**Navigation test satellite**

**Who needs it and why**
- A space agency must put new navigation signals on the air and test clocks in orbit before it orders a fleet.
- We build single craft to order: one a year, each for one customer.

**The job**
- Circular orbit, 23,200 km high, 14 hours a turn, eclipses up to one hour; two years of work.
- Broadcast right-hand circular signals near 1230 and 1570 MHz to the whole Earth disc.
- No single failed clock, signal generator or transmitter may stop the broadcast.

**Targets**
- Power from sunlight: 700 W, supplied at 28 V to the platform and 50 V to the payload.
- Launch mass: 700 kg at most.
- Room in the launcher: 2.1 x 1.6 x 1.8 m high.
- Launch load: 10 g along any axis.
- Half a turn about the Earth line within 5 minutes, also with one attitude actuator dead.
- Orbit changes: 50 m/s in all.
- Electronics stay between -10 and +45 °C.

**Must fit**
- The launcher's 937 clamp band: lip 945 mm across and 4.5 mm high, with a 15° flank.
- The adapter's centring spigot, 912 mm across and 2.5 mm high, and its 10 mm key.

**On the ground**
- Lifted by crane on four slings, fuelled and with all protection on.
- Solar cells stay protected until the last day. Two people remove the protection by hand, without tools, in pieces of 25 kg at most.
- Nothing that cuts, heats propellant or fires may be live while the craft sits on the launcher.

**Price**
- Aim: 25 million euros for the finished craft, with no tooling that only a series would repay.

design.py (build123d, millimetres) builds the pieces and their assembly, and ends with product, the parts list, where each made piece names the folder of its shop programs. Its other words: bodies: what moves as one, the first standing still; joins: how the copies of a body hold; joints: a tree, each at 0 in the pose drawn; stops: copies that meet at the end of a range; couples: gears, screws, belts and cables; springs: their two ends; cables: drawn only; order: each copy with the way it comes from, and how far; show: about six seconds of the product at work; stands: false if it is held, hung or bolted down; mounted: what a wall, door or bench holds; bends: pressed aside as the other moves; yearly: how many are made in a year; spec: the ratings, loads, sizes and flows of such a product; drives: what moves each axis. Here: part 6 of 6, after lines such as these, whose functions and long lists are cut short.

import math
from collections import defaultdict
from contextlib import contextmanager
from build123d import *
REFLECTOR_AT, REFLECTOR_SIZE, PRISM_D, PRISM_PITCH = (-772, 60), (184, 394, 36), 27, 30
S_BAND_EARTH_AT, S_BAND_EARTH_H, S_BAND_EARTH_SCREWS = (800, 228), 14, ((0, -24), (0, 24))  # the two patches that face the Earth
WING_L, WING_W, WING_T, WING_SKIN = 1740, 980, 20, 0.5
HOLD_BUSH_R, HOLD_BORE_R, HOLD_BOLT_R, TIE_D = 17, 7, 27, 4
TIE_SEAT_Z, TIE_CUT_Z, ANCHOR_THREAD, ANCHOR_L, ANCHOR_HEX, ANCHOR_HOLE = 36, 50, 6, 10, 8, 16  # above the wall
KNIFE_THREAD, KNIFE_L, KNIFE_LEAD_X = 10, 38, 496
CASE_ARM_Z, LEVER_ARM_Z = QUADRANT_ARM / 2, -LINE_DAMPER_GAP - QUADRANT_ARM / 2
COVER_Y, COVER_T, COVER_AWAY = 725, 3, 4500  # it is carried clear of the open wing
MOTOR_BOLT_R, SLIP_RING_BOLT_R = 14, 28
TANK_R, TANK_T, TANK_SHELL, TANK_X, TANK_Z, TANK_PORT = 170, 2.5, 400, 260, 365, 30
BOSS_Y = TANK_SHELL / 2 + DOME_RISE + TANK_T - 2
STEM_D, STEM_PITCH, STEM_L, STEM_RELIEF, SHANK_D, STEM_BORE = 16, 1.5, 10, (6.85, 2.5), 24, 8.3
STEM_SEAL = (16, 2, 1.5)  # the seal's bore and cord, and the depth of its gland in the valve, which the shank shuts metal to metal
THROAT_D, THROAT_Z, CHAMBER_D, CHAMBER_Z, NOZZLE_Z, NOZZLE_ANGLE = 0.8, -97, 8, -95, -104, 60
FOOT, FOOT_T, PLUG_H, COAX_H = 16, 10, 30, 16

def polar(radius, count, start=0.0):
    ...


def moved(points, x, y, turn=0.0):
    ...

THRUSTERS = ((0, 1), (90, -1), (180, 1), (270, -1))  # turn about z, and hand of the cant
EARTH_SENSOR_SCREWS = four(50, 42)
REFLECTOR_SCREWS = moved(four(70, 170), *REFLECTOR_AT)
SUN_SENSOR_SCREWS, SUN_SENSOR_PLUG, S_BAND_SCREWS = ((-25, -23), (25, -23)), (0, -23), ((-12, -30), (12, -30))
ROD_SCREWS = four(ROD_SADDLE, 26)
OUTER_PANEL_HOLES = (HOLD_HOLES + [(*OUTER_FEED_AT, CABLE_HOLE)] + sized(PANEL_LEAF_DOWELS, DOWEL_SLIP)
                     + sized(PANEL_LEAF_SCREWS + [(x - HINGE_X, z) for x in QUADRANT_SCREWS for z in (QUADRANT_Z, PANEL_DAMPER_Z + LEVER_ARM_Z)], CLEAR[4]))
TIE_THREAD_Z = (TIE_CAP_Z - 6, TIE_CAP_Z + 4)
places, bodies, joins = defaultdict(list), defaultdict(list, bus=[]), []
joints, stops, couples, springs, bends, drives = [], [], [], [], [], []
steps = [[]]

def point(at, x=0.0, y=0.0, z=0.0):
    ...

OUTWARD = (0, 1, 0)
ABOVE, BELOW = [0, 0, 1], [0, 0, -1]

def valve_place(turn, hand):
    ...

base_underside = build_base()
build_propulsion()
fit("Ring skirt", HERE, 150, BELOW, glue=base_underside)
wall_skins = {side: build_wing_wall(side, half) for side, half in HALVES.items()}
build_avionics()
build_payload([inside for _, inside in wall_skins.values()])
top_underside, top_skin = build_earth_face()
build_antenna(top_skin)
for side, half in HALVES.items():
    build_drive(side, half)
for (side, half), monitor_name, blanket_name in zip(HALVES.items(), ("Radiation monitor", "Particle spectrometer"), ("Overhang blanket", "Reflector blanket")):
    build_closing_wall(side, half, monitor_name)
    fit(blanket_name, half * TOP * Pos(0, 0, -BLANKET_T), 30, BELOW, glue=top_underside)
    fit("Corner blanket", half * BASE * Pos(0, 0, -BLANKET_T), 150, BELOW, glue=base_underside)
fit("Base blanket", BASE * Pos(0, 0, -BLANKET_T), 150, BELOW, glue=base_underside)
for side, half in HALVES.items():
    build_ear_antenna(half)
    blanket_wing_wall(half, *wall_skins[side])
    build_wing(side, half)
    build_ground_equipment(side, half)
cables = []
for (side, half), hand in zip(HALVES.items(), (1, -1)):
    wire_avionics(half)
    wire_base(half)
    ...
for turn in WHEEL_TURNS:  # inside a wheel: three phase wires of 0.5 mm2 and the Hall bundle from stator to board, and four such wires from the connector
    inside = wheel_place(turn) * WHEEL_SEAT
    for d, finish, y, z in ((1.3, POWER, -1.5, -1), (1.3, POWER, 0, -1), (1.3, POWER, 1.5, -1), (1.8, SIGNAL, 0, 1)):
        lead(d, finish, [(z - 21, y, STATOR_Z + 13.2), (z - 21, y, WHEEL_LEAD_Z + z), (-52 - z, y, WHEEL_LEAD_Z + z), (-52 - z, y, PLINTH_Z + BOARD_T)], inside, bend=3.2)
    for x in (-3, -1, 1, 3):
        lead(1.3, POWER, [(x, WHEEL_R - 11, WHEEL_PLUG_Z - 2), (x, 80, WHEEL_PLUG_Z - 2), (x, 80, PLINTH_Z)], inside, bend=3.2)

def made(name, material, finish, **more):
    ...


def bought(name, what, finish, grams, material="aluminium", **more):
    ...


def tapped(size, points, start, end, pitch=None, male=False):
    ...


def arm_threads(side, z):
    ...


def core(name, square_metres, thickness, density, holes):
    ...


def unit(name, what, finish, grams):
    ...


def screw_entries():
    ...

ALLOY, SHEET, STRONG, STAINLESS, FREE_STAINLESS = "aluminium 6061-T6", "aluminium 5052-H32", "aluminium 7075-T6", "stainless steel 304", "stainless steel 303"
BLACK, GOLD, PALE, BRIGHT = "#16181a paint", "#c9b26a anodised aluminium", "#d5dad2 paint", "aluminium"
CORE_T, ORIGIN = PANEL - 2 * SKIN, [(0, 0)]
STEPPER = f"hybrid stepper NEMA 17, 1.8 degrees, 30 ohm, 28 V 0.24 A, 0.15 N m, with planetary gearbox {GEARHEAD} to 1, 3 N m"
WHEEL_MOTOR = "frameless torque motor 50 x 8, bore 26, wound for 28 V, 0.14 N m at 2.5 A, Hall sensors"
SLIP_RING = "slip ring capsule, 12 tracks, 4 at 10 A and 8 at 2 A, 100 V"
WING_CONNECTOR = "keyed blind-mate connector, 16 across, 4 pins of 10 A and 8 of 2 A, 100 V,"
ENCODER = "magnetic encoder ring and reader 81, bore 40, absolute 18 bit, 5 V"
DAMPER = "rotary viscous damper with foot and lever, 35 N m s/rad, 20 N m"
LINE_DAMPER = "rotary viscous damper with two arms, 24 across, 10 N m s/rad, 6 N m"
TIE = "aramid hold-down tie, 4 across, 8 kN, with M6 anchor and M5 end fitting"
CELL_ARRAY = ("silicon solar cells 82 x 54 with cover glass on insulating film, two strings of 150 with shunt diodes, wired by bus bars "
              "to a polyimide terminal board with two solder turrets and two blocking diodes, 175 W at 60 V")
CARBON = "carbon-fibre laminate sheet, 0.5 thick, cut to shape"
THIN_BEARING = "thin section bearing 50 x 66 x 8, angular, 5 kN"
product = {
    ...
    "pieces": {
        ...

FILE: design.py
        **bought("Outer panel skin", CARBON, "#16181a plastic", 1360, "carbon fibre"), **core("Outer panel", 1.7, WING_T - 2 * WING_SKIN, 32, OUTER_PANEL_HOLES),
        **made("Separation ring", ALLOY, "#a8842c anodised aluminium"),
        **made("Thrust cylinder", ALLOY, BLACK),
        **made("Side rib", ALLOY, GOLD),
        **made("End rib", ALLOY, GOLD),
        **made("Ring skirt", SHEET, BLACK),
        **made("Right post", ALLOY, GOLD),
        **made("Left post", ALLOY, GOLD),
        **made("Floor side rail", ALLOY, GOLD),
        **made("Floor end rail", ALLOY, GOLD),
        **made("Side rail", ALLOY, GOLD),
        **made("Payload rail", ALLOY, GOLD),
        **made("End rail", ALLOY, GOLD),
        **made("Ear cleat", ALLOY, BRIGHT),
        **made("Lifting link", STRONG, PALE),
        **made("Heat spreader", ALLOY, BRIGHT),
        **made("Clock plate", ALLOY, BRIGHT),
        **made("Antenna plate", ALLOY, GOLD),
        **made("Antenna dielectric", "foam", "white plastic"),
        **made("Upper dielectric", "foam", "white plastic"),
        **made("Lower patch", "copper", "copper"),
        **made("Upper patch", "copper", "copper"),
        **made("Sunshield", "PPSU", BRIGHT),
        **made("Stay crown", "PPSU", "#16181a plastic"),
        **made("Deck blanket", "fabric", "#1c1f1e plastic"),
        **made("Rim blanket", "fabric", "#1c1f1e plastic"),
        **made("Ring blanket", "fabric", "#1c1f1e plastic"),
        **made("Wall blanket", "fabric", "#1c1f1e plastic"),
        **made("Wing wall blanket", "fabric", "#1c1f1e plastic"),
        **made("Ear blanket", "fabric", "#1c1f1e plastic"),
        **made("Overhang blanket", "fabric", "#1c1f1e plastic"),
        **made("Reflector blanket", "fabric", "#1c1f1e plastic"),
        **made("Corner blanket", "fabric", "#1c1f1e plastic"),
        **made("Base blanket", "fabric", "#1c1f1e plastic"),
        **made("Sensor hood", "fabric", "#272b2a plastic"),
        **made("Hinge fork", STRONG, BRIGHT),
        **made("Hinge tongue", STRONG, BRIGHT),
        **made("Latch", "stainless spring steel 301", "stainless steel", flexible=True),
        **made("Latch tooth", FREE_STAINLESS, "stainless steel"),
        **made("Root tooth", FREE_STAINLESS, "stainless steel"),
        **made("Hinge spring", "spring steel", "steel", flexible=True),
        **made("Root spring", "spring steel", "steel"),
        **made("Hinge arbor", "PTFE", "white plastic"),
        **made("Root arbor", "PTFE", "white plastic"),
        **made("Sync quadrant", STRONG, GOLD),
        **made("Cable guide", STRONG, GOLD),
        **made("Root pulley", STRONG, GOLD),
        **made("Root fork", STRONG, BRIGHT),
        **made("Yoke root", STRONG, BRIGHT),
        **made("Yoke tip", STRONG, BRIGHT),
        **made("Yoke tube", ALLOY, BLACK),
        **made("Yoke sleeve guide", "phenolic laminate", "#6b4a2b plastic"),
        **made("Yoke rope guide", "phenolic laminate", "#6b4a2b plastic"),
        **made("Panel sleeve guide", "phenolic laminate", "#6b4a2b plastic"),
        **made("Panel rope guide", "phenolic laminate", "#6b4a2b plastic"),
        **made("Hold-down base", STRONG, BRIGHT),
        **made("Hold-down bush", "titanium grade 2", "dark grey paint"),  # a sprayed MoS2 dry film keeps the cups and cones from galling and cold-welding
        **made("Tie cap", "titanium grade 2", "dark grey paint"),
        **made("Ground cover", SHEET, "#a3ada2 paint"),
        **made("Cover rib", ALLOY, BRIGHT),
        **made("Cover upright", ALLOY, BRIGHT),
        **made("Cover handle", ALLOY, "#ecebd8 paint"),
        **made("Cover stand-off", ALLOY, BRIGHT),
        **made("Drive housing", ALLOY, GOLD),
        **made("Drive shaft", FREE_STAINLESS, "stainless steel"),
        **made("Bearing spacer", FREE_STAINLESS, "stainless steel"),
        **made("Gear wheel", "alloy steel 42CrMo4", "blackened steel"),
        **made("Pinion", "alloy steel 42CrMo4", "blackened steel"),
        **made("Drive back plate", ALLOY, GOLD),
        **made("Wheel base", ALLOY, GOLD),
        **made("Tower cap", ALLOY, GOLD),
        **made("Wheel shaft", FREE_STAINLESS, "stainless steel"),
        **made("Flywheel", FREE_STAINLESS, "stainless steel"),
        **made("Wheel cover", SHEET, BRIGHT),
        **made("Wheel bracket", SHEET, BRIGHT),
        **made("Wheel board", "FR4", "green"),
        **made("Tank dome", STAINLESS, "stainless steel"),
        **made("Tank shell", STAINLESS, "stainless steel"),
        **made("Tank baffle", STAINLESS, "stainless steel"),
        **made("Tank boss", STAINLESS, "stainless steel"),
        **made("Tank bracket", STAINLESS, "stainless steel"),
        **made("Plenum foot", STAINLESS, "stainless steel"),
        **made("Plenum tube", STAINLESS, "stainless steel"),
        **made("Plenum head", STAINLESS, "stainless steel"),
        **made("Thruster pipe", STAINLESS, "stainless steel"),
        **made("Feed pipe", STAINLESS, "stainless steel"),
        **made("Fill pipe", STAINLESS, "stainless steel"),
        **made("Thruster", FREE_STAINLESS, "stainless steel"),
        **made("Thruster bracket", ALLOY, BRIGHT),
        **made("Tray", ALLOY, GOLD),
        **made("Tray lid", ALLOY, GOLD),
        **made("Power board", "FR4", "green"),
        **made("Computer board", "FR4", "green"),
        **made("Drive board", "FR4", "green"),
        **bought("Solar cells", CELL_ARRAY, "#141c3c plastic", 1750, "glass"),
        **bought("Cell terminal", CELL_ARRAY, "#b8650f plastic", 9, "polyimide"),
        **bought("Cover pin", "ball lock pin 8 x 25 with spring ring, knob and lanyard", "blackened steel", 40, STAINLESS),
        **bought("Lanyard tape", "polyimide adhesive tape, 14 wide", "#c9951a plastic", 1, "PET", flexible=True),
        **bought("Cover pad", "polyimide edge pad, self-adhesive", "#b8650f plastic", 6, "PET"),
        **bought("Damper case", DAMPER, "stainless steel", 210, STAINLESS),
        **bought("Damper lever", DAMPER, "stainless steel", 22, STAINLESS),
        **bought("Line damper case", LINE_DAMPER, BRIGHT, 70, threads=arm_threads(-1, CASE_ARM_Z)),
        **bought("Line damper lever", LINE_DAMPER, BRIGHT, 24, threads=arm_threads(1, LEVER_ARM_Z)),
        **bought("Rope sleeve", "PTFE-lined glass-epoxy tube 6.4 x 8 x 160", "#b5b183 plastic", 5, "phenolic laminate"),
        **bought("Turnbuckle", "swaged turnbuckle for rope 1.5, 6 x 50, wire-locked", "stainless steel", 9, STAINLESS),
        **bought("Rope tensioner", "swaged spring tensioner for rope 1.5, 6 x 45, 20 N, 8 of travel", "stainless steel", 7, STAINLESS),
        **bought("Guide pulley", "grooved ball-bearing pulley 5 x 17 x 7, dry-lubricated, 600 N", "ground steel", 8, STAINLESS),
        **bought("Wing socket", WING_CONNECTOR + " socket", "nickel", 14, "brass"),
        **bought("Wing plug", WING_CONNECTOR + " plug", "nickel", 8, "brass"),
        **bought("Stepper case", STEPPER, "blackened steel", 510, "steel", threads=tapped(3, polar(MOTOR_BOLT_R, 4, 45), 0, -8)),
        **bought("Stepper shaft", STEPPER, "steel", 9, "steel"),
        **bought("Drive bearing outer ring", THIN_BEARING, "ground steel", 41, "bearing steel"),
        **bought("Drive bearing inner ring", THIN_BEARING, "ground steel", 25, "bearing steel"),
        **bought("Encoder ring", ENCODER, "blackened steel", 384, "steel"),
        **bought("Encoder reader", ENCODER, "zinc", 32, "zinc"),
        **bought("Slip ring stator", SLIP_RING, BRIGHT, 260),
        **bought("Slip ring rotor", SLIP_RING, "gold", 120, "brass"),
        **bought("Wheel stator", WHEEL_MOTOR, "copper", 85, "laminated silicon steel"),
        **bought("Wheel rotor", WHEEL_MOTOR, "nickel", 33, "steel"),
        "Wheel bearing outer ring": {"bought": "BEARING 608"},
        "Wheel bearing inner ring": {"bought": "BEARING 608"},
        **bought("Wave washer", "wave spring washer for bearing 608, 21.6 x 17.8 x 0.3, 30 N", "steel", 0.3, "spring steel", flexible=True),
        **bought("Hub spacer", "spacer sleeve 8.2 x 12 x 8, ground", "steel", 4, "steel"),
        **bought("Wheel seal", "O-ring 194 x 2", "black rubber", 3.6, "rubber FKM"),
        **bought("Tacho sensor", "reflective optical sensor on a post, 3.3 V", "black plastic", 4, "PBT-GF30"),
        **bought("Wheel connector", "hermetic circular connector M10, 4 pins, 4 A, with its keyed plug", "nickel", 30, "brass", threads=tapped(10, ORIGIN, 0, -11, male=True)),
        "Purge plug": {"bought": "ISO4026 M6x6"},
        "Flywheel nut": {"bought": "ISO4032 M8"},
        "Nut M6": {"bought": "ISO4032 M6"},
        "Nut M8": {"bought": "ISO4032 M8"},
        **bought("Wall heater", "polyimide film heater 50 V 100 W, with thermostat for +5 C and thermal fuse", "#b8650f plastic", 25, "polyimide"),
        **bought("Deck heater", "polyimide film heater 28 V 50 W, with thermostat for +15 C and thermal fuse", "#b8650f plastic", 20, "polyimide"),
        **bought("Tank heater", "polyimide film heater 28 V 10 W, with thermostat and thermal fuse", "#b8650f plastic", 30, "polyimide"),
        **bought("Plenum heater", "clamp band heater 28 V, 2 x 20 W, with thermostats and thermal fuses", "stainless steel", 420, STAINLESS),
        **bought("Clock heater", "polyimide film heater 28 V 25 W, with thermistor, proportional thermostat and thermal fuse", "#b8650f plastic", 20, "polyimide"),
        **bought("Heat pipe", "aluminium ammonia heat pipe 12 x 8, 700 long, one bend, 60 W", BRIGHT, 130),
        **bought("Heat exchanger", "porous sintered stainless plug 8 x 24", "stainless steel", 6, STAINLESS),
        **bought("Beam former", "passive L-band stripline beam-forming network, right-hand circular, one input of 50 ohm a band, 72 quadrature hybrids, 144 matched probes", GOLD, 6000, "copper"),
        **bought("Thruster valve", "solenoid thruster valve, normally shut, 28 V, 26 W to open, 0.83 W to hold", "stainless steel", 220, STAINLESS, threads=tapped(STEM_D, ORIGIN, STEM_SEAL[2], STEM_L + 2, STEM_PITCH)),
        **bought("Thruster seal", "O-ring 16 x 2", "black rubber", 0.3, "rubber FKM"),
        **bought("Thruster heater", "coiled nozzle heater with clamp band, 28 V, 2 x 15 W, with thermostat and thermal fuse", "stainless steel", 60, STAINLESS),
        **bought("Feed valve", "solenoid feed valve with filter, normally shut, 28 V, 26 W to open, 0.83 W to hold", "stainless steel", 180, STAINLESS, threads=tapped(10, ORIGIN, 0, -11, male=True)),
        **bought("Pressure transducer", "pressure transducer 0 to 5 bar, M10, 28 V", "stainless steel", 70, STAINLESS, threads=tapped(10, ORIGIN, 0, -11, male=True)),
        **bought("Fill valve", "fill and drain valve with cap and flange, 6.35 weld socket", "stainless steel", 100, STAINLESS),
        **bought("Tray connector", "right-angle D-type socket DA-15 with board locks, 5 A a pin, with its keyed plug, backshell and jackscrews", "nickel", 35, "brass"),
        **unit("Battery", "lithium-ion battery 28 V 30 Ah with fuse, protection, thermistors and thermostatic blanket", GOLD, 13000),
        **unit("Power conditioner", "power conditioning unit, 700 W, with battery charge regulators, 50 V converter and CAN-switched outputs with fuses and resettable current trips", BLACK, 19000),
        **unit("Clock control unit", "clock monitoring and control unit, 50 V 20 W", BLACK, 5200),
        **unit("Signal generator", "navigation signal generator, 50 V 35 W", BLACK, 12500),
        **unit("Upconverter", "frequency generator and upconverter, 50 V 22 W", BLACK, 7600),
        **unit("Multiplexer", "L-band output multiplexer, 1200 to 1600 MHz", BRIGHT, 7000),
        **unit("RF switch", "latching coaxial changeover switch with load, L-band 100 W, two 28 V 0.3 A pulse coils and position contacts", BRIGHT, 450),
        **unit("S-band radio", "S-band receiver and transmitter with three antenna ports, 28 V 18 W", GOLD, 3200),
        **unit("Gyro", "three-axis rate gyro, 28 V 5 W", BLACK, 1800),
        **unit("Radiation monitor", "radiation dose and charging monitor, 28 V 2.5 W", GOLD, 1700),
        **unit("Particle spectrometer", "cosmic-ray particle spectrometer, 28 V 4 W", GOLD, 1200),
        **bought("Rubidium clock", "rubidium atomic frequency standard, 10 MHz, 50 V 35 W", "grey paint", 3300),
        **bought("Amplifier", "L-band travelling-wave-tube amplifier with its supply, 50 V 110 W", BLACK, 4800),
        **bought("Torque rod", "magnetic torque rod, 28 V 3 W", "copper", 2600, "steel", threads=tapped(5, ROD_SCREWS, 0, FOOT_T)),
        **bought("Earth sensor", "infrared Earth horizon sensor, 28 V 4 W", BLACK, 3000, threads=tapped(5, EARTH_SENSOR_SCREWS, 0, 12)),
        **bought("Laser reflector", "laser retroreflector array, 76 prisms", BRIGHT, 3800, threads=tapped(5, moved(REFLECTOR_SCREWS, -REFLECTOR_AT[0], -REFLECTOR_AT[1]), 0, 12)),
        **bought("Sun sensor", "two-axis Sun sensor, 28 V 0.3 W", "white paint", 400, threads=tapped(5, SUN_SENSOR_SCREWS, 0, 12)),
        **bought("Sun sensor head", "coarse Sun sensor cell under its cap", "#b5b183 paint", 80),
        **bought("S-band patch", "S-band patch antenna, 70 across", "#b5b183 paint", 70),
        **bought("Ear antenna base", "S-band antenna feed block", "white paint", 180, threads=tapped(5, S_BAND_SCREWS, 0, 12)),
        **bought("Deck antenna base", "S-band antenna feed mast", "white paint", 45, threads=tapped(5, [(0, -36)], 0, 12)),
        **bought("Earth antenna base", "S-band antenna feed puck", "white paint", 110, threads=tapped(5, S_BAND_EARTH_SCREWS, 0, 12)),
        **bought("Arming plug", "arming and umbilical connector, 20 A, with its keyed plug", "red paint", 90),
        **bought("Separation switch", "sealed two-pole plunger microswitch, 28 V 10 A each pole", "black plastic", 50),
        **bought("Thermal knife", "dual thermal knife M10, 28 V 15 W each element, with its keyed plug", "stainless steel", 35, STAINLESS, threads=tapped(KNIFE_THREAD, ORIGIN, 0, HOLD_BORE_R - HOLD_BUSH_R, male=True)),
        **bought("Hold-down tie", TIE, "#d8c23a plastic", 4, "aramid", threads=tapped(5, ORIGIN, *TIE_THREAD_Z, male=True)),
        **bought("Tie anchor", TIE, "stainless steel", 6, STAINLESS, threads=tapped(ANCHOR_THREAD, ORIGIN, TIE_SEAT_Z, TIE_SEAT_Z - ANCHOR_L, male=True)),
        **bought("Reed switch", "reed switch, potted, 28 V 0.1 A", "black plastic", 1, "PBT-GF30"),
        "Reed magnet": {"bought": "MAGNET 5x3"},
        **bought("Splice block", "harness junction block, 19 keyed sockets, 10 A", "#2b4a8c plastic", 100, "PBT-GF30"),
        **bought("Tie base", "bonded cable tie base", "#b5b183 plastic", 2, "PA6"),
        **bought("Test plug", "D-type test connector DA-15 with cap", PALE, 20),
        **bought("Cable grommet", "flanged nylon grommet for a 12 hole, bore 10, 25 long", "white plastic", 1.1, "PA6"),
        **bought("Coax grommet", "flanged nylon grommet and cord grip for a 12 hole, bore 6, 35 long", "white plastic", 3.4, "PA6"),
        **bought("Panel grommet", "flanged nylon grommet for a 12 hole, bore 10, 20 long", "white plastic", 0.9, "PA6"),
        **bought("Harness grommet", "flanged nylon grommet for a 50 hole, bore 48, 25 long", "white plastic", 4.7, "PA6"),
        **bought("Antenna foot", "insulating spacer M5 x 10, outside 14", "#b5b183 plastic", 2, "phenolic laminate"),
        **bought("Clock foot", "insulating spacer M5 x 10, outside 14, glass epoxy", "#b5b183 plastic", 2, "phenolic laminate"),
        **bought("Hinge bush", "flanged composite bush 6 x 8 x 8, flange 12", "bronze", 1.4, "bronze"),
        **bought("Floating bush", "plain composite bush 6 x 8 x 7", "bronze", 1.1, "bronze"),
        **bought("Root bush", "flanged composite bush 8 x 10 x 10, flange 15", "bronze", 2.4, "bronze"),
        **{name: {"bought": name.replace("Dowel", "ISO2338")} for name in places if name.startswith("Dowel")},
        **screw_entries(),  # every screw and nut is set with thread lock
    },
    "bodies": dict(bodies),
    "joins": joins,
    "joints": joints,
    "stops": stops,
    "couples": couples,
    "springs": springs,
    "bends": bends,
    "drives": drives,
    # Rails: the four panels give 700 W at 60 V, 5.8 A a wing, through two leads each, the wing's plug, the drive shaft's bore and the slip ring's 10 A tracks to the
    #   power conditioner. It charges both batteries (28 V, 60 Ah) and gives 28 V, 20 A to the bus and 50 V, 12 A to the payload, whose two chains work one at a time.
    #   The arming plugs cut the bus, and with it every drive; there is no stop button, brake or fan. Each board makes its own 5 V, 3 A and 3.3 V, 1 A.
    # The conditioner feeds each wheel (2.5 A), each computer and each power board from an output of its own, whose trip clears a latch-up.
    # One CAN bus runs in every supply lead and between the two stacks, so either computer works all wheels, boards, radios and the conditioner.
    # Each half has a stack of four trays; each of a power board's six lines has a 4 A fuse and a MOSFET switch that is off in reset.
    #   Wheel board: three bridges, limited to 2.7 A, to the stator's three phase wires; the Hall sensors by their own bundle; two tachos stand on the board.
    #   Power board, tray 1: drive board; by a trunk to the lower splice block a tank heater (0.4 A), one element of the plenum heater (0.7 A) and two deck heaters (1.8 A each);
    #   one line is spare. The heaters' lines have an input of their own: their supply (4.6 A) runs down beside that of tray 2, through the second poles of the same
    #   two separation switches in series, and up the heaters' trunk.
    #   Power board, tray 2: its supply runs through the first poles of two separation switches in series, so nothing on it can fire on the launcher. Line 1: the first elements of its
    #   wing's four thermal knives (2.2 A); line 2, by a lead to the other stack: the second elements of the other wing's; by a trunk to the lower splice block the pair
    #   of thruster heaters (2.2 A), two thruster valves and a feed valve (0.93 A each to open).
    #   Drive board: two bridges, limited to 0.24 A (3.5 W in the motor), to the stepper, and a third to the torque rod (0.1 A either way); both encoder
    #   readers (5 V); by a grey lead to the slip ring's 2 A tracks the wing's three reed switches and its earth braid.
    #   Computer board: a radiation monitor and the closing wall's Sun sensor; by a trunk to the lower splice block a pressure transducer;
    #   by a trunk to the upper splice block two Sun sensors with their heads, an Earth sensor, a gyro, a radio's commands and telemetry, and the payload's data.
    #   Conditioner, by a trunk to the upper splice block: clock, clock heater (0.9 A), clock control unit, signal generator, upconverter, two amplifiers, radio and gyro;
    #   two wall heaters (2 A each, which their thermostats shut off while a chain works); and one coil of each RF switch (a pulse of 0.3 A puts this half's chain on the antenna).
    # Coax: clock, clock control unit, signal generator, upconverter, amplifiers, RF switches, multiplexer, and by the blue cables on the near wall the beam former;
    #   each radio to three patches, of which one faces the Earth.
    # Butane: the feed valves pulse to hold the heated plenum at 1.2 bar, where all is gas; a thruster then gives 0.09 N, in pulses of at most a fifth of the time.
    "cables": cables,
    "order": steps[0],
    "show": [
        {"move": {"far cover": COVER_AWAY, "near cover": COVER_AWAY}, "seconds": 1},
        {"move": {"far root": 90, "near root": 90}, "seconds": 2.5},
        {"move": {"far drive": 120, "near drive": 60, **{f"wheel {k}": 720 for k in (1, 2, 3, 4)}}, "seconds": 2.5},
    ],
    "stands": False,
    "mounted": ["Separation ring-1"],
    "spec": {
        "grams": 587000,
        "volts": 28,
        "watts": 700,
        "hot": {copy: 350 for copy in bodies["bus"] if copy.startswith("Thruster heater")},
        "flows": [{"of": "butane", "bar": 4, "in": [TANK_X, -BOSS_Y - 5, TANK_Z], "out": point(valve_place(*THRUSTERS[0]), z=NOZZLE_Z + 2), "bore": THROAT_D}],
        "loads": [{"in": "Tank shell-1", "bar": 4}, *[{"on": f"Lifting link-{k}", "newtons": 1600, "way": ABOVE} for k in (1, 2, 3, 4)],
                  {"on": "Tank shell-1", "newtons": 4600, "way": list(OUTWARD)}, {"on": "Tank shell-2", "newtons": 4600, "way": BELOW},  # launch: 10 g on a full tank
                  {"on": "Power conditioner-1", "newtons": 1900, "way": BELOW},
                  *[{"on": copy, "newtons": newtons, "way": way} for way in ([1, 0, 0], list(OUTWARD))  # and 10 g sideways on each deck and wing wall, with all that it carries
                    for copy, newtons in (("Top deck core-1", 6500), ("Payload deck core-1", 10800), ("Avionics deck core-1", 9300), ("Wing wall core-1", 6700))]],
    },
}
